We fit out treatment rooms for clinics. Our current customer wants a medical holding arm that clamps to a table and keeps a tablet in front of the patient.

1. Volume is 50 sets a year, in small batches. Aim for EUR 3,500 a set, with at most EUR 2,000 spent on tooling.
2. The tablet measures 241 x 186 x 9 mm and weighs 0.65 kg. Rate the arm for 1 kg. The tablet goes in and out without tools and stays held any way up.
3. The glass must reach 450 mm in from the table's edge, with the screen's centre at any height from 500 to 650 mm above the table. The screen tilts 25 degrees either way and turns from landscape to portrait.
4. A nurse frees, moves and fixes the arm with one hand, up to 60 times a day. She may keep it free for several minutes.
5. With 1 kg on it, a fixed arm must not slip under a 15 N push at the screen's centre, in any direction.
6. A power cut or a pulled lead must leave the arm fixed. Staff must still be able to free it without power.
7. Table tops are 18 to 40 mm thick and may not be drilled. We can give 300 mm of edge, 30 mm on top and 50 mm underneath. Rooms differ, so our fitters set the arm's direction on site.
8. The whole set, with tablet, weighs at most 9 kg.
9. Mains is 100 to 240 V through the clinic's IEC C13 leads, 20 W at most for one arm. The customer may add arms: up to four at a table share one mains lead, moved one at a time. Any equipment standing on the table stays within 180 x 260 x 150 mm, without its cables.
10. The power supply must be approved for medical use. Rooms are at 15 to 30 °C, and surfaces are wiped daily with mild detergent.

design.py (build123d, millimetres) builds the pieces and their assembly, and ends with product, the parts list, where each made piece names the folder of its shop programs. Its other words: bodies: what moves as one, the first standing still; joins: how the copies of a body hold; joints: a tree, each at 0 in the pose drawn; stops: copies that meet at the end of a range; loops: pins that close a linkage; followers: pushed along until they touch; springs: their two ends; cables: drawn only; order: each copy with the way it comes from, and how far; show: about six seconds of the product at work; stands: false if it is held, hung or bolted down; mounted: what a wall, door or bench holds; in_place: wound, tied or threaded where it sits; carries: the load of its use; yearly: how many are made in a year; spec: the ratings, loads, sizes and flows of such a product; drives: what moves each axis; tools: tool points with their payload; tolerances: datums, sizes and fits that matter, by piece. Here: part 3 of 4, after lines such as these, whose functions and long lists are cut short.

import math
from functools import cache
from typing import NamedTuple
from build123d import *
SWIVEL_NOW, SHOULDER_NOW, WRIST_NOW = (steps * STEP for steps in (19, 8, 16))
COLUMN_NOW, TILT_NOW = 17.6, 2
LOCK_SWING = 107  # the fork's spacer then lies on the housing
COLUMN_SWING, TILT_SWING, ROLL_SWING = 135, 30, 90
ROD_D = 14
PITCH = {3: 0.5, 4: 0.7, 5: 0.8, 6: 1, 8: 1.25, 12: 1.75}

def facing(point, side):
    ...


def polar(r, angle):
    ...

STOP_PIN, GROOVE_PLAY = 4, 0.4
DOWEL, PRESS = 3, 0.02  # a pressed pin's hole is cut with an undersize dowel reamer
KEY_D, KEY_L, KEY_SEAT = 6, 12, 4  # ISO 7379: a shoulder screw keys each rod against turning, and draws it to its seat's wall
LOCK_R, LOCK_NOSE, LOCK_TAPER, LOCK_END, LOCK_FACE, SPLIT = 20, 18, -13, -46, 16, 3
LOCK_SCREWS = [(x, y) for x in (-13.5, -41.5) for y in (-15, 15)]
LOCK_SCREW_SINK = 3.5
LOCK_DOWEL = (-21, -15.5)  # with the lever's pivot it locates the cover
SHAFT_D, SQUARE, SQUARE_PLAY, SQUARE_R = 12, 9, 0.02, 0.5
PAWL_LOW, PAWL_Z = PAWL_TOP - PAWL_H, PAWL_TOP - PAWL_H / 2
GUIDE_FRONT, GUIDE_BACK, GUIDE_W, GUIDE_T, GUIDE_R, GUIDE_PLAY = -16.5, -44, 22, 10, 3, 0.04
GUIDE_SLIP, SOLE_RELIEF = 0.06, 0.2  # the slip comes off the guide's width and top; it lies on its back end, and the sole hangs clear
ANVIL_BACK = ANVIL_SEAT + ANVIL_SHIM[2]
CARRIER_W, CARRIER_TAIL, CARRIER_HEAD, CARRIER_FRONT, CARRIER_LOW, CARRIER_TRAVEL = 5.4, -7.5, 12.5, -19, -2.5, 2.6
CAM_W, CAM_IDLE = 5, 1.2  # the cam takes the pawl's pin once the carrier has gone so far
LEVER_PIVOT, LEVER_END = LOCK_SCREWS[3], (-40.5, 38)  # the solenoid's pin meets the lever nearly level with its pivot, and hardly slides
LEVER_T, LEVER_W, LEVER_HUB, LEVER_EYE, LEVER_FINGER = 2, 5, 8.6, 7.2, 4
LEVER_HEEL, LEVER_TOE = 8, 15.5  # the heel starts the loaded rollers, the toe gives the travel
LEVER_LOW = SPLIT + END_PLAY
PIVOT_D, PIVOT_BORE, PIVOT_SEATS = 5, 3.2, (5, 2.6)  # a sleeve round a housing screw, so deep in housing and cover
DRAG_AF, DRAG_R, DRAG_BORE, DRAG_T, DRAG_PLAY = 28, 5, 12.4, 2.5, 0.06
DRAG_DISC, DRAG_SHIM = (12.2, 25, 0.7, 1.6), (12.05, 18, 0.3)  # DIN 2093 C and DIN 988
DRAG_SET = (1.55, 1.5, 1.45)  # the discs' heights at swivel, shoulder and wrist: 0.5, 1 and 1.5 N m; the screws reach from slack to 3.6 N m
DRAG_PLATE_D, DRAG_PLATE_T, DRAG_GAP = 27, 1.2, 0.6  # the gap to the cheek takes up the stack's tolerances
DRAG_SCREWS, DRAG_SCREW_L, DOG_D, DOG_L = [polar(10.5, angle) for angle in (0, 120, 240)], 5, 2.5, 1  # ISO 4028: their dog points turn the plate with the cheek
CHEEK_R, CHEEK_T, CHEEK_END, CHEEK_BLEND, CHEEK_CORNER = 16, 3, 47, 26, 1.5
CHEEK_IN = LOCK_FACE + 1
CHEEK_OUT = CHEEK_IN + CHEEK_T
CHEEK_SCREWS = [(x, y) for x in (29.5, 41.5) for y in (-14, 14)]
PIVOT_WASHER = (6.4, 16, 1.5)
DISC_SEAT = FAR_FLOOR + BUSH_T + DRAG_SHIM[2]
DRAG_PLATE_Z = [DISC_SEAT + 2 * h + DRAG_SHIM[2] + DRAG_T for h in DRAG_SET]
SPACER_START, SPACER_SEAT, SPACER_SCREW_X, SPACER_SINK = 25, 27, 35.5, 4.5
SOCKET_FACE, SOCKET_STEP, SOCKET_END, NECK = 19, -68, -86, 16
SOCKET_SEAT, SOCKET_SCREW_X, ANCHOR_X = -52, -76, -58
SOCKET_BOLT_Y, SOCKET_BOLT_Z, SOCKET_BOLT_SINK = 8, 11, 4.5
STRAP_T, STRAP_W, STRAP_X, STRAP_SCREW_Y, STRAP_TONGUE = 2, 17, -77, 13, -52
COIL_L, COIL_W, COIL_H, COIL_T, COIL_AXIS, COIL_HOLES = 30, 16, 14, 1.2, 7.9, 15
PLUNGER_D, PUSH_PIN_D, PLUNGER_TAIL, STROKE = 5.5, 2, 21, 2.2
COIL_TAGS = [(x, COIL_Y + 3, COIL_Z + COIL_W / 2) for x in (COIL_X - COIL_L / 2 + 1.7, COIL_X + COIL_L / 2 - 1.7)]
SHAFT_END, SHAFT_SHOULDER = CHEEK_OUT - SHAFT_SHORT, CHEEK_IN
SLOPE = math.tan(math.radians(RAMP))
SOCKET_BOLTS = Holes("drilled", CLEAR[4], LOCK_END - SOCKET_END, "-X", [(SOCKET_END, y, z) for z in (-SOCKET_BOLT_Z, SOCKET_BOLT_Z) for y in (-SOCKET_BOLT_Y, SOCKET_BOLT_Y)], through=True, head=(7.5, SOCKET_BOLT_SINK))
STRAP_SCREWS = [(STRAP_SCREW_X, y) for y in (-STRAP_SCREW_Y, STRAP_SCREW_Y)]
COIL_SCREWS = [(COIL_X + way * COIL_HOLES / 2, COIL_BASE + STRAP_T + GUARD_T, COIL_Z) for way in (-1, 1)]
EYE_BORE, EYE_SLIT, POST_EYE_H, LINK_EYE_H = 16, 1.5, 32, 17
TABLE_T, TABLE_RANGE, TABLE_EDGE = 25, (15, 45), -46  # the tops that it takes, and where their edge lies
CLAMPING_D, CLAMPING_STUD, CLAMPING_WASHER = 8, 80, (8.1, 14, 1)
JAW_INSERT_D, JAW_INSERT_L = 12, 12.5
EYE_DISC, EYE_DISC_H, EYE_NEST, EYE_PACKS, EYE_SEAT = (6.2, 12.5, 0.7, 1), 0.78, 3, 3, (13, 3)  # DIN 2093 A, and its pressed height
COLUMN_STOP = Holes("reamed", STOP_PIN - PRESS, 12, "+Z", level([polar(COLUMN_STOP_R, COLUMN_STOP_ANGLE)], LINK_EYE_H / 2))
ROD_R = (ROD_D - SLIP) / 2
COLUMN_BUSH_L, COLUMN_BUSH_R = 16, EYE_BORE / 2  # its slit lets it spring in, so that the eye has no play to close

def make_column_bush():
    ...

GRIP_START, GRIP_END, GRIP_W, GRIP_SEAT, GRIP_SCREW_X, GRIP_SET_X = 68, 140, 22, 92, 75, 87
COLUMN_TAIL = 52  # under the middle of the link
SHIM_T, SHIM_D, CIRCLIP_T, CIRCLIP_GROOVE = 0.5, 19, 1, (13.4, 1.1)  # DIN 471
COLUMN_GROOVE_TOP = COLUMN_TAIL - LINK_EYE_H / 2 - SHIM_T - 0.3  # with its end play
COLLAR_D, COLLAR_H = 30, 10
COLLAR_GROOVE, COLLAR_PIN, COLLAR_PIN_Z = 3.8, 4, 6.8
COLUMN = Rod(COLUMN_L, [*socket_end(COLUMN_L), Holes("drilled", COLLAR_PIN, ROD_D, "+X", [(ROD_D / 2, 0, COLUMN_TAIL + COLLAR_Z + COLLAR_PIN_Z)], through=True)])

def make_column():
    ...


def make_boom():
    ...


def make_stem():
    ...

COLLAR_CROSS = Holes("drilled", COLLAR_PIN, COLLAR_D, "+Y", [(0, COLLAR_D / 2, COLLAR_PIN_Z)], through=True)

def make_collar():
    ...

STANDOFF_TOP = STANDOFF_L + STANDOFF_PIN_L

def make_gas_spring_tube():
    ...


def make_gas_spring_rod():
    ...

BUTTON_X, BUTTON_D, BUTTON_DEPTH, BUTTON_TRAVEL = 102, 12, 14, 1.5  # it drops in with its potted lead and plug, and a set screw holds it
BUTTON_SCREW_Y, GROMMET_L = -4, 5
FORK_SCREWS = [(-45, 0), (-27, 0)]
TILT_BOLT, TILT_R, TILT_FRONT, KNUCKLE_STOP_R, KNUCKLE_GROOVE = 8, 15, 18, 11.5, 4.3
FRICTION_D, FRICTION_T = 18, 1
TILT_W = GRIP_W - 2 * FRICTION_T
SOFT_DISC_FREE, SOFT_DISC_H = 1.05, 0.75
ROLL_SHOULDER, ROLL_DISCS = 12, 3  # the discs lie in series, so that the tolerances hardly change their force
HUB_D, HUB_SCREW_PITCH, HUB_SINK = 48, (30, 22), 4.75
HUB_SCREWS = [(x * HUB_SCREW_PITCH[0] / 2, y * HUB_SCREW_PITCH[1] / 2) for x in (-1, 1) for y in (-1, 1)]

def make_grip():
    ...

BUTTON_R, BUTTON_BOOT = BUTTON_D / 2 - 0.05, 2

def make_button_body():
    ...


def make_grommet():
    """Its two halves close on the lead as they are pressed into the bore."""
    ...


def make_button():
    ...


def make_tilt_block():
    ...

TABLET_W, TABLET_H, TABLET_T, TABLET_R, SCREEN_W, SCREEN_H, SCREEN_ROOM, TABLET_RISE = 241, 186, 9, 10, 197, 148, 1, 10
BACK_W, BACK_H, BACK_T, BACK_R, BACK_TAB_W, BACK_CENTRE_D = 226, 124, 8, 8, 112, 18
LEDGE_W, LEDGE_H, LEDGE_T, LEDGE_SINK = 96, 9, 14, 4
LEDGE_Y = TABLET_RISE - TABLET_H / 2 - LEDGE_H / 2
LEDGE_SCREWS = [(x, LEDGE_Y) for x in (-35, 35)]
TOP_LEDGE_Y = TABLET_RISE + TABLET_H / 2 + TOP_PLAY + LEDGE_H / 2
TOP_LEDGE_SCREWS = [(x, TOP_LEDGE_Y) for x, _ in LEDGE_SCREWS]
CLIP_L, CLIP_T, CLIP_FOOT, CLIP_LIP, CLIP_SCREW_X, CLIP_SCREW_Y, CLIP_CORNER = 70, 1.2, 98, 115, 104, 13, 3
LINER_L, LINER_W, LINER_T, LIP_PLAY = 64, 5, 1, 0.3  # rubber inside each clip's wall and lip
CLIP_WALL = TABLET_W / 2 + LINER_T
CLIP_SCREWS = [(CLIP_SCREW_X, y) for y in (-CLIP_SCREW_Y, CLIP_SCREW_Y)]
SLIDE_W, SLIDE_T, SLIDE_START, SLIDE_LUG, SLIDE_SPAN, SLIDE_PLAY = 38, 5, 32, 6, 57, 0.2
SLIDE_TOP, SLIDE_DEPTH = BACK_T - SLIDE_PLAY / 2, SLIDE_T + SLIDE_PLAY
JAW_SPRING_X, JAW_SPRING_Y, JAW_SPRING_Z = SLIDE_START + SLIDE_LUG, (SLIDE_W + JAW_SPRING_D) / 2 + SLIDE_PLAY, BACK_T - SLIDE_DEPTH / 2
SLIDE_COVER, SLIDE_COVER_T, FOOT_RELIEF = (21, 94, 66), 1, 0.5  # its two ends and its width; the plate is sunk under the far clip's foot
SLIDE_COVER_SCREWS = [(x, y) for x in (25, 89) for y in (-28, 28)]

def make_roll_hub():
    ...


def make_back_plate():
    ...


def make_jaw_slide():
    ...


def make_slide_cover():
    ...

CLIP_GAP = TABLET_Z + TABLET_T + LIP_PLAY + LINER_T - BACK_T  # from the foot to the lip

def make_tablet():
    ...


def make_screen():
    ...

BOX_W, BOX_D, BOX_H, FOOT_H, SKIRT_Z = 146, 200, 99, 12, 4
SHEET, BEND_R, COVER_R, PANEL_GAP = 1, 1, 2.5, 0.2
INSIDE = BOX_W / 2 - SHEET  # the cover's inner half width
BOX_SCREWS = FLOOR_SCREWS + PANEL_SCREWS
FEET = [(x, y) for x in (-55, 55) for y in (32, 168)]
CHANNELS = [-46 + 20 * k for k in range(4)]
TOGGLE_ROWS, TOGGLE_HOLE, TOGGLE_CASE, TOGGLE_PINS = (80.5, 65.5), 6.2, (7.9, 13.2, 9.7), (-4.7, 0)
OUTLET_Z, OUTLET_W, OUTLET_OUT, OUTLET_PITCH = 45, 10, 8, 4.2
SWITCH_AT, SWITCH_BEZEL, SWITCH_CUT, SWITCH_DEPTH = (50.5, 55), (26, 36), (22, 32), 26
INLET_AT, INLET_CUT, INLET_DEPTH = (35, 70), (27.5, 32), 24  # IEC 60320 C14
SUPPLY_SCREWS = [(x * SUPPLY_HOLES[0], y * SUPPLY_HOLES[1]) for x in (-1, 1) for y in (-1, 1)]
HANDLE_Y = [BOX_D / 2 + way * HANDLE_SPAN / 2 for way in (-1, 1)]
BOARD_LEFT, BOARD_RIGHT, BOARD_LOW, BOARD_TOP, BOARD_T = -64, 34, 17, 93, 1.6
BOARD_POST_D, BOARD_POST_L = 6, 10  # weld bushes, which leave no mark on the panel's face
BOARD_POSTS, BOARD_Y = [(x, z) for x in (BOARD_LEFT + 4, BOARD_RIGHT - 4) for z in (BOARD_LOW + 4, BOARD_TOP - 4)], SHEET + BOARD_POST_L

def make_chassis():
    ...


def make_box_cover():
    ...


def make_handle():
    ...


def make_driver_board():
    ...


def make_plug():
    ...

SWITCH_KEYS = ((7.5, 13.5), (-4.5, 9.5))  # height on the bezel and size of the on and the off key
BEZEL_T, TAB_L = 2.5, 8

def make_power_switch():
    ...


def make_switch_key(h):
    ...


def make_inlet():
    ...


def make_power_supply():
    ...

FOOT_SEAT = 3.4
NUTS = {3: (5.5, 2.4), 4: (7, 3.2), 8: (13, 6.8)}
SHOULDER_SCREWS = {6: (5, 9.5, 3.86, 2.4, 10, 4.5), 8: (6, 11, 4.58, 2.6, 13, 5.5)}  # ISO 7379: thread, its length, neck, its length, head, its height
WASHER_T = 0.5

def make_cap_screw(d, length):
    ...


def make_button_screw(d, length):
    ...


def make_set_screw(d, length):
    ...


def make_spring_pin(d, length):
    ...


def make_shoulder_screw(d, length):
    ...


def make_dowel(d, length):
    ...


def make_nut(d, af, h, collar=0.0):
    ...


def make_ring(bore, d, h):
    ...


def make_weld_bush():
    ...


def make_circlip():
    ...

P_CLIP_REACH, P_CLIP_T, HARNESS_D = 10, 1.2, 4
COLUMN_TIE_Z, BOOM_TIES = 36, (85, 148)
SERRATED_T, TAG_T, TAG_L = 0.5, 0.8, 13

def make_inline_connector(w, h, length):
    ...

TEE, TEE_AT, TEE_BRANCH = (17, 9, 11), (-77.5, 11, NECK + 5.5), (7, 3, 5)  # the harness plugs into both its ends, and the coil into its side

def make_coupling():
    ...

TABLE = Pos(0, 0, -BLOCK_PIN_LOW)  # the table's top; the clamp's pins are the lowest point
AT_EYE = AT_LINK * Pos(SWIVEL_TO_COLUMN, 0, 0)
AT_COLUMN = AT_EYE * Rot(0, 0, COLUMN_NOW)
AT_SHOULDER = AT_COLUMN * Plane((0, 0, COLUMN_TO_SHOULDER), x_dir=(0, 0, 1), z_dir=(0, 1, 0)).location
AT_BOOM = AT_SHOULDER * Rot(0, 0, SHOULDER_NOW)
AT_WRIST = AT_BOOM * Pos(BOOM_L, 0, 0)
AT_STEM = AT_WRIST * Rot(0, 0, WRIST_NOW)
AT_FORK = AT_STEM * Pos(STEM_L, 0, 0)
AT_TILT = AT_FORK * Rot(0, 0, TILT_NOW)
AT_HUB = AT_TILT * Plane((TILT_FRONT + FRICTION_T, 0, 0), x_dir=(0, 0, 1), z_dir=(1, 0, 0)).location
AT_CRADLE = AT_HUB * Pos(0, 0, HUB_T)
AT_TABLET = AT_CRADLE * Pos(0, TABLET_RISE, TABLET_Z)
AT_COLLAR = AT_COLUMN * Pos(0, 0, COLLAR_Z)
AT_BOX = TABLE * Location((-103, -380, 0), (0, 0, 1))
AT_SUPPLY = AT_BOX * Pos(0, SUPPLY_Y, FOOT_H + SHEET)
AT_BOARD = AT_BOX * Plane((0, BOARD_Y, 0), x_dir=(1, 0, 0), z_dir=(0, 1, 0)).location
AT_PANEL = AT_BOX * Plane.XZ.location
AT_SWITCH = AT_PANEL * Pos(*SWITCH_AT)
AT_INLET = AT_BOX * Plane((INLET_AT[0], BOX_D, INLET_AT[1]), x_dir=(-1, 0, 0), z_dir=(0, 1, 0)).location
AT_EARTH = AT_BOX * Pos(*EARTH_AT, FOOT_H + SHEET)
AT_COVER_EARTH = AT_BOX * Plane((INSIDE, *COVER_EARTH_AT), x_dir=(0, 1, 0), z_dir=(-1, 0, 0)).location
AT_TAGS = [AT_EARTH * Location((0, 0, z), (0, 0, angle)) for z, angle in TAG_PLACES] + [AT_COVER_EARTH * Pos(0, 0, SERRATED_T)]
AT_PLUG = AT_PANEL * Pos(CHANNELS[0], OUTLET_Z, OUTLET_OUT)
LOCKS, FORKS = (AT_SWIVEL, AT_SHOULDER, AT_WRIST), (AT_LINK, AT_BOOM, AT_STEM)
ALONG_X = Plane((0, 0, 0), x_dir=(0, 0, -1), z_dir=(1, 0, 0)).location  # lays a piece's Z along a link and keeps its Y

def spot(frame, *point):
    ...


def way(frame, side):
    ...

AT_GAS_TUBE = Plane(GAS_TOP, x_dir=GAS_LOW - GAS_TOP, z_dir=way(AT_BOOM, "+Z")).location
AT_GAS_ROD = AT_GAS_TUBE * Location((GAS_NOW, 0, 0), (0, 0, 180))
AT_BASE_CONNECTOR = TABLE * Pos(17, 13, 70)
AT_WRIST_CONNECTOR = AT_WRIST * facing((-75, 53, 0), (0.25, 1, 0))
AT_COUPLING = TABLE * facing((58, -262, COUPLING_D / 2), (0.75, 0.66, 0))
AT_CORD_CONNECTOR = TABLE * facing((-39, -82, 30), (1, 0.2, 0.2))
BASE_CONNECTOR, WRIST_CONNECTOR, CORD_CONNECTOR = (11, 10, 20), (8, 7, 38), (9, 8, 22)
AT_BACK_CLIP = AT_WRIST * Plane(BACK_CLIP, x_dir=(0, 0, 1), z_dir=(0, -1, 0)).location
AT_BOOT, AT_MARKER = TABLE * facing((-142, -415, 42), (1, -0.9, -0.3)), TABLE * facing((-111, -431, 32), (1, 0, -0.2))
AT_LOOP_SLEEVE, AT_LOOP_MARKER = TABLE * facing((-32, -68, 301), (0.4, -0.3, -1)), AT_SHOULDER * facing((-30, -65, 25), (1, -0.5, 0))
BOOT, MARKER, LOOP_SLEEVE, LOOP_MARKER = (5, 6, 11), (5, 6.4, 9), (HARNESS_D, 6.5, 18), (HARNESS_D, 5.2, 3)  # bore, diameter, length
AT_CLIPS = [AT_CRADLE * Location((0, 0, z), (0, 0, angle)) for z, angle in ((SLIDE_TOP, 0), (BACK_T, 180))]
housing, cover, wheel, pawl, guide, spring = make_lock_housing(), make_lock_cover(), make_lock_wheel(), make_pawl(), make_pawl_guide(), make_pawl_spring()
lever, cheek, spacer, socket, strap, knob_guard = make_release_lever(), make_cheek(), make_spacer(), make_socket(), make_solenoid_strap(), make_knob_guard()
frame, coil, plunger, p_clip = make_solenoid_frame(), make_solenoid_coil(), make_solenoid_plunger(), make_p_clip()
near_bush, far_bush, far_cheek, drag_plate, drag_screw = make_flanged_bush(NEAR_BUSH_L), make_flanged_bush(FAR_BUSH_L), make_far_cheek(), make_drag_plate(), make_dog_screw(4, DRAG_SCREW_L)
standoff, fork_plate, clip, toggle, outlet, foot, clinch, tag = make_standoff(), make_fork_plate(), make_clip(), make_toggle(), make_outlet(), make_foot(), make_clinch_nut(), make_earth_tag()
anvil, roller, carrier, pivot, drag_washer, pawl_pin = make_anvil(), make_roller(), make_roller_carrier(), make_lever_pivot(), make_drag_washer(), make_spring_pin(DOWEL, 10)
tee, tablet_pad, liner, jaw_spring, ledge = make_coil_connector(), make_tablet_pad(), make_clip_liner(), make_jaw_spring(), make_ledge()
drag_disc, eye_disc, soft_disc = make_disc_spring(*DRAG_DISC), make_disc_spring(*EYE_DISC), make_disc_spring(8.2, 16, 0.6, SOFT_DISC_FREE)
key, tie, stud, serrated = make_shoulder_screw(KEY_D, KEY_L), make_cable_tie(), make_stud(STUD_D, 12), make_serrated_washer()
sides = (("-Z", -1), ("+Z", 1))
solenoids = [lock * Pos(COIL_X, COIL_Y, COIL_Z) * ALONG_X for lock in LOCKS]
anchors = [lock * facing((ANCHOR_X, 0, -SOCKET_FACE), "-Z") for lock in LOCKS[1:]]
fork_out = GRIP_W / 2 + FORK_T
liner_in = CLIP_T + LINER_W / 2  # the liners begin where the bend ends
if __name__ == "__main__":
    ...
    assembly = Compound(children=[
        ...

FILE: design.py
        *[lock * Pos(*LEVER_PIVOT, SPLIT - PIVOT_SEATS[0]) * pivot for lock in LOCKS],  # Lever pivot
        *[lock * Pos(0, 0, LEVER_LOW) * lever for lock in LOCKS],  # Release lever
        *[lock * facing((*LEVER_END, LEVER_LOW), "-Z") * make_cap_screw(3, 5) for lock in LOCKS],  # Lever knob
        *[lock * Pos(*LEVER_END, LEVER_LOW + LEVER_T) * make_nut(3, *NUTS[3]) for lock in LOCKS],  # Lever nut
        *[lock * Pos(*LOCK_DOWEL, SPLIT - 6.5) * make_dowel(DOWEL, 14) for lock in LOCKS],  # Housing dowel
        *[lock * facing((x, y, LOCK_SCREW_SINK - LOCK_FACE), "-Z") * make_cap_screw(3, 25) for lock in LOCKS for x, y in LOCK_SCREWS],  # Housing screw
        *[lock * socket for lock in LOCKS],  # Socket
        *[lock * facing((LOCK_END - 5, 0, s * SOCKET_BOLT_Z), "+X") * make_dowel(DOWEL, 10) for lock in LOCKS for _, s in sides],  # Socket dowel
        *[lock * facing((x + SOCKET_BOLT_SINK, y, z), "-X") * make_cap_screw(4, 45) for lock in LOCKS for x, y, z in SOCKET_BOLTS.places],  # Socket bolt
        *[lock * facing((SOCKET_SCREW_X, KEY_L - NECK, 0), "-Y") * key for lock in LOCKS],  # Socket screw
        *[lock * strap for lock in LOCKS],  # Solenoid strap
        *[lock * facing((x, y, -NECK - STRAP_T), "-Z") * make_button_screw(3, 8) for lock in LOCKS for x, y in STRAP_SCREWS],  # Strap screw
        *[at * frame for at in solenoids],  # Solenoid frame
        *[at * coil for at in solenoids],  # Solenoid coil
        *[at * plunger for at in solenoids],  # Solenoid plunger
        *[lock * knob_guard for lock in LOCKS],  # Knob guard
        *[lock * facing(place, "+Y") * make_ring(3.2, 7, WASHER_T) for lock in LOCKS for place in COIL_SCREWS],  # Solenoid washer
        *[lock * facing(place, "+Y") * Pos(0, 0, WASHER_T) * make_button_screw(3, 5) for lock in LOCKS for place in COIL_SCREWS],  # Solenoid screw
        *[lock * Pos(ANCHOR_X, 0, SOCKET_FACE) * p_clip for lock in LOCKS],  # Cable clip
        *[lock * Pos(ANCHOR_X, 0, SOCKET_FACE + 2 * P_CLIP_T) * make_button_screw(4, 10) for lock in LOCKS],  # Cable clip screw
        AT_BACK_CLIP * p_clip,  # Cable clip-4
        AT_BACK_CLIP * Pos(0, 0, 2 * P_CLIP_T) * make_button_screw(4, 10),  # Cable clip screw-4
        *[lock * Pos(*TEE_AT) * tee for lock in LOCKS],  # Coil connector
        *[fork * wheel for fork in FORKS],  # Lock wheel
        *[fork * Pos(0, 0, -CHEEK_OUT) * cheek for fork in FORKS],  # Cheek
        *[fork * Pos(0, 0, CHEEK_IN) * far_cheek for fork in FORKS],  # Far cheek
        *[fork * spacer for fork in FORKS],  # Spacer
        *[fork * facing((x, y, s * CHEEK_OUT), side) * make_button_screw(4, 10) for fork in FORKS for side, s in sides for x, y in CHEEK_SCREWS],  # Cheek screw
        *[lock * Pos(0, 0, z) * make_ring(*DRAG_SHIM) for lock, h in zip(LOCKS, DRAG_SET) for z in (DISC_SEAT - DRAG_SHIM[2], DISC_SEAT + 2 * h)],  # Drag shim
        *[lock * facing((0, 0, DISC_SEAT + h + s * h / 2), side) * Pos(0, 0, -DRAG_DISC[3] / 2) * drag_disc for lock, h in zip(LOCKS, DRAG_SET) for side, s in sides],  # Drag spring
        *[lock * Pos(0, 0, z) * drag_washer for lock, plate in zip(LOCKS, DRAG_PLATE_Z) for z in (-CHEEK_IN, plate - DRAG_T)],  # Drag washer
        *[fork * Pos(0, 0, z) * drag_plate for fork, z in zip(FORKS, DRAG_PLATE_Z)],  # Drag plate
        *[fork * Pos(x, y, z + DRAG_PLATE_T + DRAG_SCREW_L - DOG_L) * drag_screw for fork, z in zip(FORKS, DRAG_PLATE_Z) for x, y in DRAG_SCREWS],  # Drag screw
        *[fork * facing((0, 0, s * CHEEK_OUT), side) * make_ring(*PIVOT_WASHER) for fork in FORKS for side, s in sides],  # Pivot washer
        *[fork * facing((0, 0, s * (CHEEK_OUT + PIVOT_WASHER[2])), side) * make_button_screw(6, 10) for fork in FORKS for side, s in sides],  # Pivot screw
        *[fork * facing((SPACER_SCREW_X, LOCK_R - SPACER_SINK - KEY_L, 0), "+Y") * key for fork in FORKS],  # Spacer screw
        AT_EYE * Pos(0, 0, -COLUMN_BUSH_L / 2) * make_column_bush(),  # Column bush-1
        *[AT_EYE * facing((0, 0, s * LINK_EYE_H / 2), side) * make_ring(ROD_D + 0.1, SHIM_D, SHIM_T) for side, s in sides],  # Thrust washer
        AT_EYE * Pos(*COLUMN_STOP.places[0]) * Pos(0, 0, -COLUMN_STOP.depth) * make_dowel(STOP_PIN, 16),  # Column stop pin-1
        AT_SHOULDER * Pos(SOCKET_SEAT - COLUMN.length, 0, 0) * ALONG_X * make_column(),  # Column-1
        AT_COLUMN * Pos(0, 0, COLUMN_GROOVE_TOP - COLUMN_TAIL - CIRCLIP_T) * make_circlip(),  # Circlip-1
        AT_COLLAR * make_collar(),  # Collar-1
        AT_COLLAR * facing(COLLAR_CROSS.places[0], "+Y") * make_spring_pin(COLLAR_PIN, COLLAR_D),  # Collar pin-1
        AT_BOOM * Pos(SPACER_SEAT, 0, 0) * ALONG_X * make_boom(),  # Boom-1
        AT_COLUMN * Location((0, 0, COLUMN_TIE_Z), (0, 0, -90)) * tie,  # Cable tie-1
        *[AT_BOOM * Pos(x, 0, 0) * ALONG_X * tie for x in BOOM_TIES],  # Cable tie
        *[at * standoff for at in anchors],  # Standoff
        *[at * Pos(0, 0, STANDOFF_TOP) * make_ring(5.3, 15, 1) for at in anchors],  # Anchor washer
        *[at * Pos(0, 0, STANDOFF_TOP + 1) * make_button_screw(5, 30) for at in anchors],  # Anchor screw
        AT_GAS_TUBE * make_gas_spring_tube(),  # Gas spring tube-1
        AT_GAS_ROD * make_gas_spring_rod(),  # Gas spring rod-1
        AT_STEM * Pos(SPACER_SEAT, 0, 0) * ALONG_X * make_stem(),  # Stem-1
        AT_STEM * make_grip(),  # Grip-1
        AT_STEM * facing((GRIP_SCREW_X, GRIP_W / 2, 0), "+Y") * make_cap_screw(5, 16),  # Grip screw-1
        AT_STEM * facing((GRIP_SET_X, ROD_R + 5, 0), "+Y") * make_set_screw(4, 5),  # Grip set screw-1
        AT_STEM * facing((BUTTON_X, -GRIP_W / 2, 0), "-Y") * make_button_body(),  # Release button body-1
        AT_STEM * facing((BUTTON_X, -GRIP_W / 2, 0), "-Y") * make_button(),  # Release button-1
        AT_STEM * Pos(BUTTON_X, BUTTON_SCREW_Y, BUTTON_R + 5) * make_set_screw(3, 5),  # Button screw-1
        AT_STEM * facing((BUTTON_X, GRIP_W / 2, 0), "+Y") * make_grommet(),  # Grommet-1
        *[AT_FORK * Pos(0, 0, z) * fork_plate for z in (-fork_out, GRIP_W / 2)],  # Fork plate
        *[AT_FORK * facing((x, y, s * fork_out), side) * make_button_screw(4, 10) for side, s in sides for x, y in FORK_SCREWS],  # Fork screw
        *[AT_FORK * facing((-KNUCKLE_STOP_R, 0, s * (fork_out - 8)), side) * make_dowel(STOP_PIN, 8) for side, s in sides],  # Tilt stop pin
        *[AT_FORK * facing((0, 0, s * TILT_W / 2), side) * make_ring(8.2, FRICTION_D, FRICTION_T) for side, s in sides],  # Friction washer
        AT_HUB * Pos(0, 0, -FRICTION_T) * make_ring(8.2, FRICTION_D, FRICTION_T),  # Friction washer-3
        *[AT_FORK * facing((0, 0, s * fork_out), side) * soft_disc for side, s in sides],  # Friction spring
        *[AT_CRADLE * facing((0, 0, (k + 0.5) * SOFT_DISC_H), "-Z" if k % 2 else "+Z") * Pos(0, 0, -SOFT_DISC_FREE / 2) * soft_disc for k in range(ROLL_DISCS)],  # Friction spring
        AT_FORK * facing((0, 0, -fork_out - SOFT_DISC_H), "-Z") * make_button_screw(TILT_BOLT, 40),  # Tilt bolt-1
        AT_FORK * Pos(0, 0, fork_out + SOFT_DISC_H) * make_nut(TILT_BOLT, *NUTS[8], 2.4),  # Tilt nut-1
        AT_TILT * make_tilt_block(),  # Tilt block-1
        AT_TILT * facing((TILT_FRONT - 8, KNUCKLE_STOP_R, 0), "+X") * make_dowel(STOP_PIN, 12),  # Roll stop pin-1
        AT_HUB * Pos(0, 0, -FRICTION_T) * make_shoulder_screw(8, ROLL_SHOULDER),  # Roll screw-1
        AT_HUB * make_roll_hub(),  # Roll hub-1
        *[AT_HUB * facing((x, y, HUB_SINK), "-Z") * make_cap_screw(4, 12) for x, y in HUB_SCREWS],  # Hub screw
        AT_CRADLE * make_back_plate(),  # Back plate-1
        *[AT_CRADLE * Location((0, 0, BACK_T), (0, 0, angle)) * tablet_pad for angle in (0, 180)],  # Tablet pad
        AT_CRADLE * Pos(0, 0, SLIDE_TOP - SLIDE_T) * make_jaw_slide(),  # Jaw slide-1
        *[AT_CRADLE * facing((JAW_SPRING_X, s * JAW_SPRING_Y, JAW_SPRING_Z), "+X") * jaw_spring for s in (-1, 1)],  # Jaw spring
        AT_CRADLE * Pos(0, 0, BACK_T) * make_slide_cover(),  # Slide cover-1

        *[AT_CRADLE * Pos(x, y, BACK_T + SLIDE_COVER_T) * make_button_screw(3, 8) for x, y in SLIDE_COVER_SCREWS],  # Slide cover screw
        *[AT_CRADLE * Pos(0, y - LEDGE_Y, BACK_T) * ledge for y in (LEDGE_Y, TOP_LEDGE_Y)],  # Ledge
        *[AT_CRADLE * Pos(x, y, BACK_T + LEDGE_T - LEDGE_SINK) * make_cap_screw(3, 16) for x, y in LEDGE_SCREWS + TOP_LEDGE_SCREWS],  # Ledge screw
        *[at * clip for at in AT_CLIPS],  # Clip
        *[at * place * liner for at in AT_CLIPS for place in (Pos(CLIP_WALL, 0, CLIP_GAP - liner_in) * Rot(0, -90, 0), Pos(CLIP_WALL - liner_in, 0, CLIP_GAP - LINER_T))],  # Clip liner
        *[AT_CLIPS[0] * Pos(x, y, CLIP_T) * make_button_screw(3, 6) for x, y in CLIP_SCREWS],  # Slide screw
        *[AT_CLIPS[1] * Pos(x, y, CLIP_T) * make_button_screw(3, 8) for x, y in CLIP_SCREWS],  # Clip screw
        AT_TABLET * make_tablet(),  # Tablet-1
        AT_TABLET * Pos(0, 0, TABLET_T) * make_screen(),  # Tablet screen-1
        AT_BOX * make_chassis(),  # Chassis-1
        AT_BOX * make_box_cover(),  # Box cover-1
        *[AT_BOX * facing((s * (INSIDE - SHEET), y, z), (-s, 0, 0)) * clinch for s in (-1, 1) for y, z in BOX_SCREWS],  # Clinch nut
        *[AT_BOX * facing((s * BOX_W / 2, y, z), (s, 0, 0)) * make_button_screw(3, 5) for s in (-1, 1) for y, z in BOX_SCREWS],  # Cover screw
        AT_BOX * Pos(0, BOX_D / 2, BOX_H) * make_handle(),  # Handle-1
        *[AT_BOX * facing((0, y, BOX_H - SHEET), "-Z") * make_button_screw(4, 8) for y in HANDLE_Y],  # Handle screw
        *[AT_BOX * Pos(x, y, FOOT_H) * foot for x, y in FEET],  # Foot
        *[AT_BOX * facing((x, y, FOOT_H - FOOT_SEAT), "-Z") * make_button_screw(4, 8) for x, y in FEET],  # Foot screw
        *[AT_BOX * Pos(x, y, FOOT_H + SHEET) * make_nut(4, *NUTS[4]) for x, y in FEET],  # Foot nut
        AT_SUPPLY * make_power_supply(),  # Power supply-1
        *[AT_SUPPLY * facing((x, y, -SHEET), "-Z") * make_button_screw(3, 4) for x, y in SUPPLY_SCREWS],  # Supply screw
        *[at * Pos(0, 0, -SHEET) * stud for at in (AT_EARTH, AT_COVER_EARTH)],  # Earth stud
        *[at * serrated for at in (AT_EARTH, AT_COVER_EARTH)],  # Earth washer
        *[at * tag for at in AT_TAGS],  # Earth tag
        *[AT_TAGS[k] * Pos(0, 0, TAG_T) * make_nut(4, *NUTS[4]) for k in (0, 2, 3)],  # Earth nut
        AT_INLET * make_inlet(),  # Mains inlet-1
        AT_SWITCH * make_power_switch(),  # Power switch-1
        AT_SWITCH * Pos(0, SWITCH_KEYS[0][0], BEZEL_T) * make_switch_key(SWITCH_KEYS[0][1]),  # On key-1
        AT_SWITCH * Pos(0, SWITCH_KEYS[1][0], BEZEL_T) * make_switch_key(SWITCH_KEYS[1][1]),  # Off key-1
        *[AT_PANEL * Pos(x, z) * toggle for z in TOGGLE_ROWS for x in CHANNELS],  # Enable switch
        *[AT_PANEL * Pos(x, z) * make_nut(6, 8, 2) for z in TOGGLE_ROWS for x in CHANNELS],  # Switch nut
        *[AT_PANEL * Pos(x, OUTLET_Z) * outlet for x in CHANNELS],  # Outlet
        *[AT_BOX * facing((x, SHEET, z), "+Y") * make_weld_bush() for x, z in BOARD_POSTS],  # Board post
        AT_BOARD * make_driver_board(),  # Driver board-1
        *[AT_BOARD * Pos(x, -z, BOARD_T) * make_button_screw(3, 6) for x, z in BOARD_POSTS],  # Board screw
        AT_PLUG * make_plug(),  # Arm plug-1
        AT_COUPLING * make_coupling(),  # Lead coupling-1
        AT_BASE_CONNECTOR * make_inline_connector(*BASE_CONNECTOR),  # Base connector-1
        AT_WRIST_CONNECTOR * make_inline_connector(*WRIST_CONNECTOR),  # Wrist connector-1
        AT_CORD_CONNECTOR * make_inline_connector(*CORD_CONNECTOR),  # Cord connector-1
        AT_BOOT * make_ring(*BOOT),  # Plug boot-1
        AT_MARKER * make_ring(*MARKER),  # Lead marker-1
        AT_LOOP_SLEEVE * make_ring(*LOOP_SLEEVE),  # Loop sleeve-1
        AT_LOOP_MARKER * make_ring(*LOOP_MARKER),  # Loop marker-1
    ])

# ---------------------------------------------------------------- product
STAINLESS, FREE_STAINLESS, HARD_STAINLESS, ALUMINIUM = "stainless steel 304", "stainless steel 303", "stainless steel 420", "aluminium 6061-T6"
BRIGHT, SATIN, WHITE, WHITE_COAT, BLACK = "polished stainless steel", "#77766e stainless steel", "#e4e9e6 plastic", "#e4e9e6 paint", "black plastic"
GREY_ANODISED, CLEAR_ANODISED, BLACK_ANODISED = "#66655f anodised aluminium", "anodised aluminium", "#1b1c20 anodised aluminium"
SOLENOID = "open-frame push solenoid 24 V, 5 W, frame 30 x 16 x 14, 50 degree pole cone, non-magnetic push pin, 8 N closed, 2.7 N at 2.2 stroke, 25 % duty, on for 10 s at most; continuous at 12 V, 3.5 N closed"
SOLENOID_N = 2.7  # at the start of its stroke; the heel makes 3.7 N of it on the carrier, whose spring asks 1.1
GAS_SPRING = "gas spring with eyes 6/15, stroke 75, length 272, 120 N"
PUSH_BUTTON = "panel push button 12 mm, momentary, flush, 2 A 36 V, with potted lead"
MAINS_SWITCH = "push-button power switch, two-pole, 250 V 6 A, snap-in"
TABLET = "tablet computer 241 x 186 x 9"
JOINTS = ("swivel", "shoulder", "wrist")
CLAMPS = ("left", "right")
INNER, OUTER = ("frame", "column", "boom"), ("link", "boom", "stem")


def made(name, material, finish, **more):
    return {name: {"folder": name.lower().replace(" ", "_"), "material": material, "finish": finish, **more}}


def standard(size, *names):
    return {name: {"bought": size, "finish": "stainless steel", "material": STAINLESS} for name in names}


def unit(name, sold_as, material, finish, grams, **more):
    return {name: {"bought": sold_as, "material": material, "finish": finish, "grams": grams, **more}}


def thread(male, d, pitch, start, end):
    return {"male": male, "d": d, "pitch": pitch, "from": list(start), "to": list(end)}


def close_faces(points, band):
    return {"general": "ISO 2768-mK", "features": [{"at": [round(v, 2) for v in point], "place": band} for point in points]}


def flats(across, *heights):
    return [(*polar(across / 2, angle), z) for z in heights for angle in range(0, 360, 90)]


def shoulder_screw(name, d, length, grams):
    thread_d, thread_l, _, neck_l, *_ = SHOULDER_SCREWS[d]
    return unit(name, f"shoulder screw {d} x {length}, M{thread_d}, ISO 7379, A2", STAINLESS, "stainless steel", grams, threads=[thread(True, thread_d, PITCH[thread_d], (0, 0, -neck_l), (0, 0, -thread_l))])


def some(name, first, last=None):
    return [f"{name}-{k}" for k in range(first, (last or first) + 1)]


def own(k, *names):
    """The copies of these pieces that belong to lock k; a name comes with its count in one lock, if that isn't one."""
    counted = [name if isinstance(name, tuple) else (name, 1) for name in names]
    return [copy for name, n in counted for copy in some(name, k * n + 1, k * n + n)]


def fixed_half(k):
    return own(k, "Lock housing", "Lock cover", "Pivot bush", "Far bush", "Pawl guide", "Anvil", "Anvil shim", "Pawl spring", "Lever pivot", "Housing dowel", ("Housing screw", 4),
               ("Drag shim", 2), ("Drag spring", 2), ("Drag washer", 2), "Socket", ("Socket dowel", 2), ("Socket bolt", 4), "Socket screw", "Solenoid strap", "Knob guard", ("Strap screw", 2),
               "Solenoid frame", "Solenoid coil", ("Solenoid washer", 2), ("Solenoid screw", 2), "Coil connector", "Cable clip", "Cable clip screw")


def turning_half(k):
    return own(k, "Lock wheel", "Cheek", "Far cheek", "Drag plate", ("Drag screw", 3), "Spacer", ("Cheek screw", 8), ("Pivot washer", 2), ("Pivot screw", 2), "Spacer screw")


def joint(name, kind, on, moves, frame, point, side, limits, **more):
    return {"name": name, "type": kind, "on": on, "moves": moves, "at": spot(frame, *point), "axis": way(frame, side), "range": [round(v, 2) for v in limits], **more}


def put(copies, frame, side, travel, **more):
    return {"put": [copies] if isinstance(copies, str) else copies, "from": way(frame, side), "travel": travel, **more}


def lower_in(copies, *moves):
    """Let down into the chassis; the moves lead from the place to open air."""
    return {"put": copies, "path": [way(AT_BOX, move) for move in (*moves, (0, 0, BOX_H))]}


def lock_steps(k):
    lock, fork = LOCKS[k], FORKS[k]
    one = lambda name: own(k, name)
    drags, shims, discs, screws, washers, pivots = (own(k, counted) for counted in (
        ("Drag washer", 2), ("Drag shim", 2), ("Drag spring", 2), ("Cheek screw", 8), ("Pivot washer", 2), ("Pivot screw", 2)))
    return {"group": f"{JOINTS[k]} lock", "steps": [
        {"put": one("Lock housing")},
        put(one("Pawl guide"), lock, "+Z", 15),
        put(one("Pivot bush"), lock, "-Z", 15),
        put(one("Housing dowel"), lock, "+Z", 12),
        put(one("Lever pivot"), lock, "+Z", 12),
        put(one("Lock wheel"), lock, "+Z", 30),
        put(one("Pawl"), lock, "+Z", 30),
        put(one("Pawl pin"), lock, "+Z", 20),
        put(one("Anvil"), lock, "+Z", 20),
        *[put(roller, lock, "+Z", 20) for roller in own(k, ("Roller", 2))],
        put(one("Anvil shim"), lock, "+Z", 20),  # chosen by feeler gauge behind the anvil, with the pawl home and the wheel pushed toward it
        put(one("Roller carrier"), lock, "+Z", 30),
        put(one("Pawl spring"), lock, "+Z", 20),
        put(one("Release lever"), lock, "+Z", 20),
        put(one("Lever knob"), lock, "-Z", 25),
        put(one("Lever nut"), lock, "+Z", 10),
        {"group": f"{JOINTS[k]} cover", "steps": [{"put": one("Lock cover")}, put(one("Far bush"), lock, "+Z", 20)]},
        put(f"@{JOINTS[k]} cover", lock, "+Z", 25),
        put(own(k, ("Housing screw", 4)), lock, "-Z", 35),
        put(own(k, ("Socket dowel", 2)), lock, "-X", 12),
        put(one("Socket"), lock, "-X", 15),
        put(own(k, ("Socket bolt", 4)), lock, "-X", 55),
        put(one("Solenoid strap"), lock, "-Z", 40),
        put(own(k, ("Strap screw", 2)), lock, "-Z", 15),
        put(own(k, "Solenoid frame", "Solenoid coil", "Solenoid plunger"), lock, "+Z", 30),
        put(one("Knob guard"), lock, "+Y", 20),
        put(own(k, ("Solenoid washer", 2)), lock, "+Y", 10),
        put(own(k, ("Solenoid screw", 2)), lock, "+Y", 10),
        put(one("Cable clip"), lock, "+Z", 10),
        put(one("Cable clip screw"), lock, "+Z", 15),
        put(one("Coil connector"), lock, "+Z", 15),
        put(drags[0], lock, "-Z", 12),
        put(one("Cheek"), fork, "-Z", 10),
        put(one("Spacer"), fork, "+X", 40),
        put(screws[:4], fork, "-Z", 15),
        *[put(copy, lock, "+Z", 15) for copy in (shims[0], *discs, shims[1], drags[1], *one("Drag plate"))],
        put(one("Far cheek"), fork, "+Z", 15),
        put(screws[4:], fork, "+Z", 15),
        put(washers[0], fork, "-Z", 10),
        put(pivots[0], fork, "-Z", 15),
        put(washers[1], fork, "+Z", 10),
        put(pivots[1], fork, "+Z", 15),
        put(own(k, ("Drag screw", 3)), fork, "+Z", 10),  # turned in evenly, with the lever held open, until the fork has its drag
    ]}


def via(body, frame, point, side):
    return [body, spot(frame, *point), way(frame, side)]


def on_table(*points):
    """A cable that lies loose through these points."""
    run = [Vector(p) for p in points]
    return [via("frame", TABLE, p, tuple((run[min(k + 1, len(run) - 1)] - run[max(k - 1, 0)]).normalized())) for k, p in enumerate(points)]


def coiled(path, r, pitch):
    """A cord wound round a line that lies on the table."""
    line = Edge.make_spline([Vector(x, y, r + 2) for x, y in path])
    turns, out = int(line.length / pitch), []
    for k in range(4 * turns + 1):
        ahead = line % (k / 4 / turns)
        side, up = ahead.cross(Vector(0, 0, 1)), Vector(0, 0, 1)
        c, s = polar(1, 90 * k)
        point, tangent = line @ (k / 4 / turns) + (side * c + up * s) * r, (up * c - side * s + ahead * pitch / (2 * math.pi * r)).normalized()
        out.append(via("frame", TABLE, point, tuple(tangent)))
    return out


def cable(d, finish, *through):
    return {"d": d, "finish": finish, "through": list(through)}


def through(body, frame, length):
    """A cable's way through a sleeve."""
    return [via(body, frame, (0, 0, z), "+Z") for z in (0, length)]


def out_of_lock(k):
    """The harness leaves a lock's connector by the clip on the socket."""
    body, lock, (x, _, z) = INNER[k], LOCKS[k], CLIP_AT
    return [via(body, lock, TEE_OUT, "+X"), via(body, lock, (x - 10, 15, z), "+X"), via(body, lock, (x, 5, z), "-Y"), via(body, lock, (x, -5, z), "-Y")]


def coil_leads(k):
    body, lock, (x, y, z) = INNER[k], LOCKS[k], TEE_AT
    return [cable(1.2, "#7f98b8 plastic", via(body, lock, (x + 1.5 * way, y - TEE[1] / 2 - TEE_BRANCH[1], z), "-Y"), via(body, lock, (x + 2 * way, -2, z + 7), "+Z"),
                  via(body, lock, (x + 3 * way, 4, z + 13), "+Y"), via(body, lock, (tag[0], tag[1], tag[2] + 1.5), "-Z")) for way, tag in zip((-1, 1), COIL_TAGS)]


def in_box(d, finish, *points):
    return cable(d, finish, *[via("frame", frame, point, side) for frame, point, side in points])


CLIP_AT = (ANCHOR_X + P_CLIP_REACH, 0, SOCKET_FACE + HARNESS_D / 2 + P_CLIP_T)
TEE_IN, TEE_OUT = ((TEE_AT[0] + way * TEE[0] / 2, *TEE_AT[1:]) for way in (-1, 1))
TAG_END = (TAG_L, 0, TAG_T / 2)
GREY = "#8a9098 rubber"
LEAD_SLEEVE = [via("boom", AT_WRIST_CONNECTOR, (0, 0, WRIST_CONNECTOR[2]), "+Z"), via("boom", AT_WRIST, (-30, 100, 0), (1, -0.1, 0))]
SWITCH_BACK, INLET_BACK = -SWITCH_DEPTH - TAB_L, -INLET_DEPTH - TAB_L
PAWL_LIFT = (CARRIER_TRAVEL - CAM_IDLE) * SLOPE  # by finger, until the carrier meets the cover; the solenoid lifts it 0.8, and 0.5 frees the wheel
LEVER_SWING = math.degrees(math.asin((CARRIER_TRAVEL + LEVER_PIVOT[1] - LEVER_FINGER / 2 - CARRIER_HEAD) / LEVER_TOE))
LOCK_RANGES = [(-LOCK_SWING - now, LOCK_SWING - now) for now in (SWIVEL_NOW, SHOULDER_NOW, WRIST_NOW)]
COLUMN_RANGE, TILT_RANGE = (-COLUMN_SWING - COLUMN_NOW, COLUMN_SWING - COLUMN_NOW), (-TILT_SWING - TILT_NOW, TILT_SWING - TILT_NOW)
EYE_SPRINGS = some("Eye spring", 1, EYE_PACKS * EYE_NEST)
BLOCK_RANGE = [top - TABLE_T for top in TABLE_RANGE]
RELEASED, LOCKED = ({"button": BUTTON_TRAVEL * on, **{f"{name} release": STROKE * on for name in JOINTS}} for on in (1, 0))

product = {
    "name": "Medical tablet holding arm with solenoid-released joint locks",
    "yearly": 50,
    "pieces": {
        **made("Post", STAINLESS, BRIGHT), **made("Post foot", ALUMINIUM, GREY_ANODISED), **made("Jaw", ALUMINIUM, GREY_ANODISED), **made("Jaw face", "rubber", "grey rubber"),
        **made("Clamp block", ALUMINIUM, CLEAR_ANODISED), **made("Block face", "rubber", "grey rubber"), **made("Lift spring", STAINLESS, "stainless steel"),
        **made("Cable collar", "PA12", BLACK), **made("Label holder", "PA12", "grey plastic", folder="cable_collar"), **made("Label plate", "aluminium 5052-H32", CLEAR_ANODISED),
        **made("Post eye", FREE_STAINLESS, SATIN), **made("Link eye", FREE_STAINLESS, SATIN),
        **made("Lock housing", ALUMINIUM, WHITE_COAT), **made("Lock cover", ALUMINIUM, WHITE_COAT),
        **made("Lock wheel", HARD_STAINLESS, "stainless steel"), **made("Pawl", HARD_STAINLESS, "stainless steel"), **made("Pawl guide", "phosphor bronze", "bronze"),
        **made("Anvil", HARD_STAINLESS, "stainless steel"), **made("Roller carrier", FREE_STAINLESS, "stainless steel"), **made("Drag washer", "phenolic laminate", "dark brown plastic"),
        **made("Pawl spring", STAINLESS, "stainless steel"), **made("Release lever", STAINLESS, SATIN), **made("Lever pivot", "phosphor bronze", "bronze"),
        **made("Cheek", STAINLESS, SATIN), **made("Far cheek", STAINLESS, SATIN), **made("Drag plate", STAINLESS, "stainless steel"), **made("Solenoid strap", STAINLESS, SATIN), **made("Knob guard", STAINLESS, SATIN),
        **made("Socket", ALUMINIUM, GREY_ANODISED), **made("Spacer", ALUMINIUM, GREY_ANODISED),
        **made("Column", STAINLESS, BRIGHT), **made("Boom", STAINLESS, BRIGHT), **made("Stem", STAINLESS, BRIGHT),  # cold-drawn bar
        **made("Column bush", "phosphor bronze", "bronze"), **made("Collar", FREE_STAINLESS, BRIGHT), **made("Standoff", FREE_STAINLESS, BRIGHT),
        **made("Grip", ALUMINIUM, CLEAR_ANODISED), **made("Fork plate", ALUMINIUM, BLACK_ANODISED), **made("Tilt block", ALUMINIUM, BLACK_ANODISED), **made("Roll hub", ALUMINIUM, BLACK_ANODISED),
        **made("Back plate", "ABS", BLACK), **made("Tablet pad", "foam", "white foam"), **made("Ledge", "acetal (POM)", WHITE), **made("Clip", STAINLESS, "#9a9a98 stainless steel"),
        **made("Clip liner", "rubber", "grey rubber"), **made("Jaw slide", ALUMINIUM, BLACK_ANODISED), **made("Jaw spring", STAINLESS, "stainless steel"), **made("Slide cover", "aluminium 5052-H32", BLACK_ANODISED),
        **made("Chassis", "steel DC01", "#a5a59b paint"), **made("Box cover", "steel DC01", "#b4b9b0 paint"), **made("Handle", STAINLESS, BRIGHT), **made("Driver board", "FR4", "green"),
        **standard("ISO4762 M3x5", "Lever knob"), **standard("ISO4762 M3x16", "Ledge screw"), **standard("ISO4762 M3x25", "Housing screw"),
        **standard("ISO4762 M4x12", "Hub screw"), **standard("ISO4762 M4x20", "Eye screw"), **standard("ISO4762 M4x45", "Socket bolt"),
        **standard("ISO4762 M5x16", "Grip screw"), **standard("ISO4762 M6x30", "Jaw bolt"),
        **standard("ISO7380 M3x4", "Supply screw"), **standard("ISO7380 M3x5", "Solenoid screw", "Cover screw"), **standard("ISO7380 M3x6", "Slide screw", "Board screw"),
        **standard("ISO7380 M3x8", "Strap screw", "Clip screw", "Slide cover screw"), **standard("ISO4026 M3x5", "Button screw"), **standard("ISO4026 M4x5", "Grip set screw"),
        **standard("ISO7380 M4x8", "Handle screw", "Foot screw"), **standard("ISO7380 M4x10", "Cheek screw", "Fork screw", "Cable clip screw"),
        **standard("ISO7380 M5x30", "Anchor screw"), **standard("ISO7380 M6x10", "Pivot screw"), **standard("ISO7380 M6x20", "Column screw"), **standard("ISO7380 M8x40", "Tilt bolt"),
        **standard("TAPPING 2.9x13", "Collar screw"), **standard("CLINCH M3", "Clinch nut"), **standard("STUD M4x12", "Earth stud"), **standard("ISO7089 M3", "Solenoid washer"),
        **standard("ISO4032 M3", "Lever nut"), **standard("ISO4032 M4", "Foot nut", "Earth nut"), **standard("ISO7040 M8", "Tilt nut"),
        **standard("ISO2338 3x10", "Socket dowel"), **standard("ISO2338 3x14", "Housing dowel"), **standard("ISO2338 4x8", "Tilt stop pin"),
        **unit("Column stop pin", "hardened dowel pin 4 m6 x 16, steel, ISO 8734", "hardened steel, 60 HRC", "ground steel", 1.6),
        **unit("Roll stop pin", "hardened dowel pin 4 m6 x 12, steel, ISO 8734", "hardened steel, 60 HRC", "ground steel", 1.2),
        **unit("Collar pin", "slotted spring pin ISO 8752 4 x 30, heavy duty, 11.24 kN", "spring steel", "oiled spring steel", 1.77),
        **unit("Pawl pin", "slotted spring pin ISO 8752 3 x 10, heavy duty, 6.32 kN", "spring steel", "oiled spring steel", 0.33),
        **unit("Roller", "cylindrical bearing roller 4 x 8, DIN 5402", "bearing steel 100Cr6, hardened, 60 HRC", "ground steel", 0.8),
        **unit("Board post", "tapped weld bush M3, 6 x 10, ISO 13918 IT", "mild steel S235", "copper-plated steel", 1.8, threads=[thread(False, 3, PITCH[3], (0, 0, BOARD_POST_L), (0, 0, 3))]),
        **shoulder_screw("Post screw", KEY_D, KEY_L, 6.4), **shoulder_screw("Socket screw", KEY_D, KEY_L, 6.4), **shoulder_screw("Spacer screw", KEY_D, KEY_L, 6.4), **shoulder_screw("Roll screw", 8, ROLL_SHOULDER, 11.9),
        **unit("Pivot bush", "flanged plain bush 12 x 14 x 9, flange 20, plastic", "filled pa6 with solid lubricant", "dark grey plastic", 0.8),
        **unit("Far bush", "flanged plain bush 12 x 14 x 6, flange 20, plastic", "filled pa6 with solid lubricant", "dark grey plastic", 0.6),
        **unit("Thrust washer", "PTFE thrust washer 14 x 19 x 0.5", "PTFE", "white plastic", 0.1),
        **unit("Circlip", "shaft circlip DIN 471 14 x 1, groove 13.4 x 1.1", "stainless spring steel 301", "stainless steel", 0.7, flexible=True),
        **unit("Drag spring", "disc spring DIN 2093 C, 25 x 12.2 x 0.7, 600 N", "stainless spring steel 301", "stainless steel", 2.05, flexible=True),
        **unit("Drag shim", "shim ring 12 x 18 x 0.3, steel, DIN 988", "hardened steel", "ground steel", 0.33),
        **unit("Drag screw", "set screw with dog point ISO 4028 M4 x 5, A2, with nylon locking patch", STAINLESS, "stainless steel", 0.3, threads=[thread(True, 4, PITCH[4], (0, 0, 0), (0, 0, DOG_L - DRAG_SCREW_L))]),
        **unit("Anvil shim", "shim ring 4 x 8 x 0.5, steel, DIN 988, thickness chosen at assembly", "hardened steel", "ground steel", 0.15),
        **unit("Eye spring", "disc spring DIN 2093 A, 12.5 x 6.2 x 0.7, 660 N", "stainless spring steel 301", "stainless steel", 0.5, flexible=True),
        **unit("Pivot washer", "flat washer 6.4 x 16 x 1.5, A2", STAINLESS, "polished stainless steel", 2),
        **unit("Friction spring", "disc spring DIN 2093 B, 16 x 8.2 x 0.6, 410 N", "stainless spring steel 301", "stainless steel", 0.7, flexible=True),
        **unit("Friction washer", "friction washer 8.2 x 18 x 1, fibre", "phenolic laminate", "dark brown plastic", 0.3),
        **unit("Anchor washer", "large washer ISO7093 M5, 15 x 1", STAINLESS, "stainless steel", 1.2),
        **unit("Clamping lever", "adjustable clamping lever M8 x 80, lever 63 mm, stainless", STAINLESS, BRIGHT, 105, threads=[thread(True, CLAMPING_D, PITCH[CLAMPING_D], (0, 0, 0), (0, 0, -CLAMPING_STUD))]),
        **unit("Clamp washer", "shim ring 8 x 14 x 1, steel, DIN 988", "hardened steel", "ground steel", 0.8),
        **unit("Block pin", "hardened dowel pin 12 m6 x 80, stainless, with air flat, ISO 8734", "hardened stainless steel 420, 50 HRC", "ground steel", 70),
        **unit("Jaw insert", "thread insert M8, outside M12, 12.5 long, steel, with locking adhesive", "mild steel S235", "zinc steel", 5.5,
               threads=[thread(male, d, PITCH[d], (0, 0, JAW_INSERT_L), (0, 0, 0)) for male, d in ((True, JAW_INSERT_D), (False, CLAMPING_D))]),
        **unit("Solenoid frame", SOLENOID, "zinc steel", "zinc steel", 10.4, threads=[thread(False, 3, 0.5, (0, COIL_AXIS, z), (0, COIL_AXIS - COIL_T, z)) for z in (-COIL_HOLES / 2, COIL_HOLES / 2)]),
        **unit("Solenoid coil", SOLENOID, "copper wire", "#6f7f96 plastic", 14), **unit("Solenoid plunger", SOLENOID, "nickel-plated steel", "#55544e steel", 8),
        **unit("Gas spring tube", GAS_SPRING, "mild steel S235", "black paint", 85), **unit("Gas spring rod", GAS_SPRING, "steel C35", "blackened steel", 36),
        **unit("Release button body", PUSH_BUTTON, STAINLESS, "stainless steel", 6),
        **unit("Release button", PUSH_BUTTON, STAINLESS, "stainless steel", 0.8),
        **unit("Grommet", "split strain relief bushing for 4 mm cable, hole 12", "pa66", BLACK, 0.8),
        **unit("Cable clip", "nylon P-clip 4 mm, 10 wide, M4", "pa6", BLACK, 0.6),
        **unit("Cable tie", "cable tie 2.5 x 100, nylon, 80 N", "pa66", "natural white nylon", 0.3, flexible=True),
        **unit("Tablet", TABLET, "aluminium", "white plastic", 560, prop=True), **unit("Tablet screen", TABLET, "glass", "#55574c plastic", 90, prop=True),
        **unit("Foot", "rubber foot 20 x 12, screw hole M4, 9 kg", "rubber", "black rubber", 4),
        **unit("Power supply", "enclosed medical power supply 85-264 V to 24 V 50 W, 2.2 A, 99 x 82 x 30", "aluminium", "aluminium", 230, threads=[thread(False, 3, 0.5, (x, y, 0), (x, y, 4)) for x, y in SUPPLY_SCREWS]),
        **unit("Mains inlet", "IEC appliance inlet C14, 10 A, with fuse T 1 A, snap-in, 1 mm panel", "pa6", BLACK, 17),
        **unit("Power switch", MAINS_SWITCH, "pa6", BLACK, 24), **unit("On key", MAINS_SWITCH, "pc", "#2f8fd8 plastic", 1), **unit("Off key", MAINS_SWITCH, "pc", "#b01c38 plastic", 1),
        **unit("Enable switch", "toggle switch M6, on-off, SPST, 3 A 250 V, board pins", "brass", "nickel plated", 4.3, threads=[thread(True, 6, 0.75, (0, 0, -0.5), (0, 0, 7))]),
        **unit("Switch nut", "panel nut M6 x 0.75, 8 across flats", "brass", "nickel plated", 0.4, threads=[thread(False, 6, 0.75, (0, 0, 0), (0, 0, 2))]),
        **unit("Outlet", "keyed four-pole panel socket, 4.2 pitch, 9 A, snap-in ears, board pins", "pa6", "#eeeadf plastic", 3),
        **unit("Arm plug", "keyed four-pole cable plug, 4.2 pitch, 9 A", "pa6", "#eeeadf plastic", 3),
        **unit("Lead coupling", "round metal cable coupling GX12, four-pole, 5 A", "zinc", "chrome", 22),
        **unit("Base connector", "keyed four-pole in-line connector, 5 A", "pa6", "#eeeadf plastic", 3),
        **unit("Wrist connector", "keyed two-pole in-line connector, 3 A", "pa6", "#eeeadf plastic", 2),
        **unit("Cord connector", "keyed four-pole in-line connector, 5 A, red", "pa6", "#b8322a plastic", 3),
        **unit("Coil connector", "keyed T connector, four-pole through, two-pole branch, 3 A, self-adhesive", "pa6", "#eeeadf plastic", 2),
        **unit("Plug boot", "heat-shrink sleeve for 5 mm cable, 11 long", "pvc", BLACK, 0.1), **unit("Lead marker", "cable marker sleeve for 5 mm cable, 9 long", "pvc", "white plastic", 0.1),
        **unit("Loop sleeve", "chafe sleeve for 4 mm cable, 18 long", "pvc", "grey plastic", 0.5), **unit("Loop marker", "cable marker sleeve for 4 mm cable, 3 long", "pvc", "white plastic", 0.03),
        **unit("Earth washer", "serrated lock washer DIN 6798 A, M4", "stainless spring steel 301", "stainless steel", 0.1),
        **unit("Earth tag", "bare ring terminal M4, 1.5 mm2", "copper", "tinned", 0.6),
    },
    # The guide's flanks and the shaft's squares carry the locked joint's torque, and their play adds to its backlash.
    "tolerances": {
        **{name: close_faces([(ANVIL_BACK, side * width / 2, PAWL_Z) for side in (-1, 1)], 0.015) for name, width in (("Lock housing", GUIDE_W), ("Pawl guide", GUIDE_W - GUIDE_SLIP))},
        "Lock wheel": close_faces(flats(SQUARE, 1 - SHAFT_END, SHAFT_END - 1), 0.011),
        **{name: close_faces(flats(SQUARE + SQUARE_PLAY, CHEEK_T / 2), 0.007) for name in ("Cheek", "Far cheek")},
    },
    "bodies": {
        "frame": ["Post-1"],
        "link": turning_half(0) + ["Link eye-1", "Column screw-1", *EYE_SPRINGS, "Column bush-1", *some("Thrust washer", 1, 2), "Column stop pin-1"],
        "column": ["Column-1", "Circlip-1", "Collar-1", "Collar pin-1", "Cable tie-1", "Standoff-1", "Anchor washer-1", "Anchor screw-1", "Loop marker-1"] + fixed_half(1),
        "boom": turning_half(1) + ["Boom-1", "Standoff-2", "Anchor washer-2", "Anchor screw-2", *some("Cable tie", 2, 3), "Cable clip-4", "Cable clip screw-4", "Wrist connector-1"] + fixed_half(2),  # the connector hangs in its lead
        "stem": turning_half(2) + ["Stem-1", "Grip-1", "Grip screw-1", "Grip set screw-1", "Release button body-1", "Button screw-1", "Grommet-1", *some("Fork plate", 1, 2), *some("Fork screw", 1, 4), *some("Tilt stop pin", 1, 2),
                                   *some("Friction washer", 1, 2), *some("Friction spring", 1, 2), "Tilt bolt-1", "Tilt nut-1"],
        "knuckle": ["Tilt block-1", "Roll stop pin-1", "Roll screw-1", "Friction washer-3", *some("Friction spring", 3, 5)],
        "cradle": ["Roll hub-1", *some("Hub screw", 1, 4), "Back plate-1", *some("Tablet pad", 1, 2), *some("Ledge", 1, 2), *some("Ledge screw", 1, 4), "Clip-2", *some("Clip liner", 3, 4), *some("Clip screw", 1, 2),
                   *some("Jaw spring", 1, 2), "Slide cover-1", *some("Slide cover screw", 1, 4), "Tablet-1", "Tablet screen-1"],
        "cradle jaw": ["Jaw slide-1", "Clip-1", *some("Clip liner", 1, 2), *some("Slide screw", 1, 2)],
        **{f"{name} plunger": own(k, "Solenoid plunger") for k, name in enumerate(JOINTS)},
        **{f"{name} lever": own(k, "Release lever", "Lever knob", "Lever nut") for k, name in enumerate(JOINTS)},
        **{f"{name} carrier": own(k, "Roller carrier") for k, name in enumerate(JOINTS)},
        **{f"{name} roller {n + 1}": [roller] for k, name in enumerate(JOINTS) for n, roller in enumerate(own(k, ("Roller", 2)))},
        **{f"{name} pawl": own(k, "Pawl", "Pawl pin") for k, name in enumerate(JOINTS)},
        "gas tube": ["Gas spring tube-1"],
        "gas rod": ["Gas spring rod-1"],
        "button": ["Release button-1"],
        **{f"{side} clamp block": own(k, "Clamp block", "Block face", "Block pin", "Clamp washer") for k, side in enumerate(CLAMPS)},
        **{f"{side} clamping lever": own(k, "Clamping lever") for k, side in enumerate(CLAMPS)},
    },
    # The arm's machine screws that go into metal are set with medium threadlocker; tilt bolt and lever knobs have lock nuts.
    "joins": [
        *[join for k in (1, 2) for join in ([f"Block face-{k}", f"Clamp block-{k}", "glue"], [f"Block pin-{k}", f"Clamp block-{k}", "press"], [f"Jaw face-{k}", "Jaw-1", "glue"], [f"Jaw insert-{k}", "Jaw-1", "glue"])],
        *[[copy, "Post-1", "clamp"] for copy in ("Post eye-1", "Cable collar-1", "Cable collar-2", "Label holder-1")],
        ["Label plate-1", "Label holder-1", "glue"],
        *[[f"{bush}-{k}", f"{seat}-{k}", "press"] for k in (1, 2, 3) for bush, seat in (("Pivot bush", "Lock housing"), ("Pivot bush", "Pawl guide"), ("Far bush", "Lock cover"))],
        *[[f"Housing dowel-{k}", f"Lock housing-{k}", "press"] for k in (1, 2, 3)],
        *[[f"Coil connector-{k}", f"Socket-{k}", "glue"] for k in (1, 2, 3)],
        *[[copy, f"{half}-{k + 1}", "press"] for k in range(3) for copy, half in zip(own(k, ("Socket dowel", 2)), ("Lock housing", "Lock cover"))],
        *[[f"Pawl pin-{k}", f"Pawl-{k}", "press"] for k in (1, 2, 3)],
        ["Column bush-1", "Link eye-1", "clamp"], ["Column stop pin-1", "Link eye-1", "press"], ["Collar pin-1", "Collar-1", "press"], ["Roll stop pin-1", "Tilt block-1", "press"],
        ["Cable tie-1", "Column-1", "tie"], *[[copy, "Boom-1", "tie"] for copy in some("Cable tie", 2, 3)],
        *[[f"Tilt stop pin-{k}", f"Fork plate-{k}", "press"] for k in (1, 2)],
        ["Circlip-1", "Column-1", "snap"], ["Grommet-1", "Grip-1", "press"],
        *[[copy, "Back plate-1", "glue"] for copy in some("Tablet pad", 1, 2)], *[[copy, f"Clip-{k + 1}", "glue"] for k in range(2) for copy in own(k, ("Clip liner", 2))],
        ["Tablet-1", "Ledge-1", "rests"], ["Tablet-1", "Tablet pad-1", "rests"],  # the sprung jaw also grips it by its edges
        *[[copy, "Chassis-1", "press"] for copy in (*some("Clinch nut", 1, 8), "Earth stud-1")], ["Earth stud-2", "Box cover-1", "press"],
        ["Mains inlet-1", "Chassis-1", "snap"], ["Power switch-1", "Chassis-1", "snap"], *[[copy, "Chassis-1", "snap"] for copy in some("Outlet", 1, 4)],
        *[[copy, "Chassis-1", "weld"] for copy in some("Board post", 1, 4)],
        ["Arm plug-1", "Outlet-1", "press"],  # its contacts grip, and a thumb latch keeps it in
        *[[copy, "Driver board-1", "solder"] for copy in some("Enable switch", 1, 8) + some("Outlet", 1, 4)],
    ],
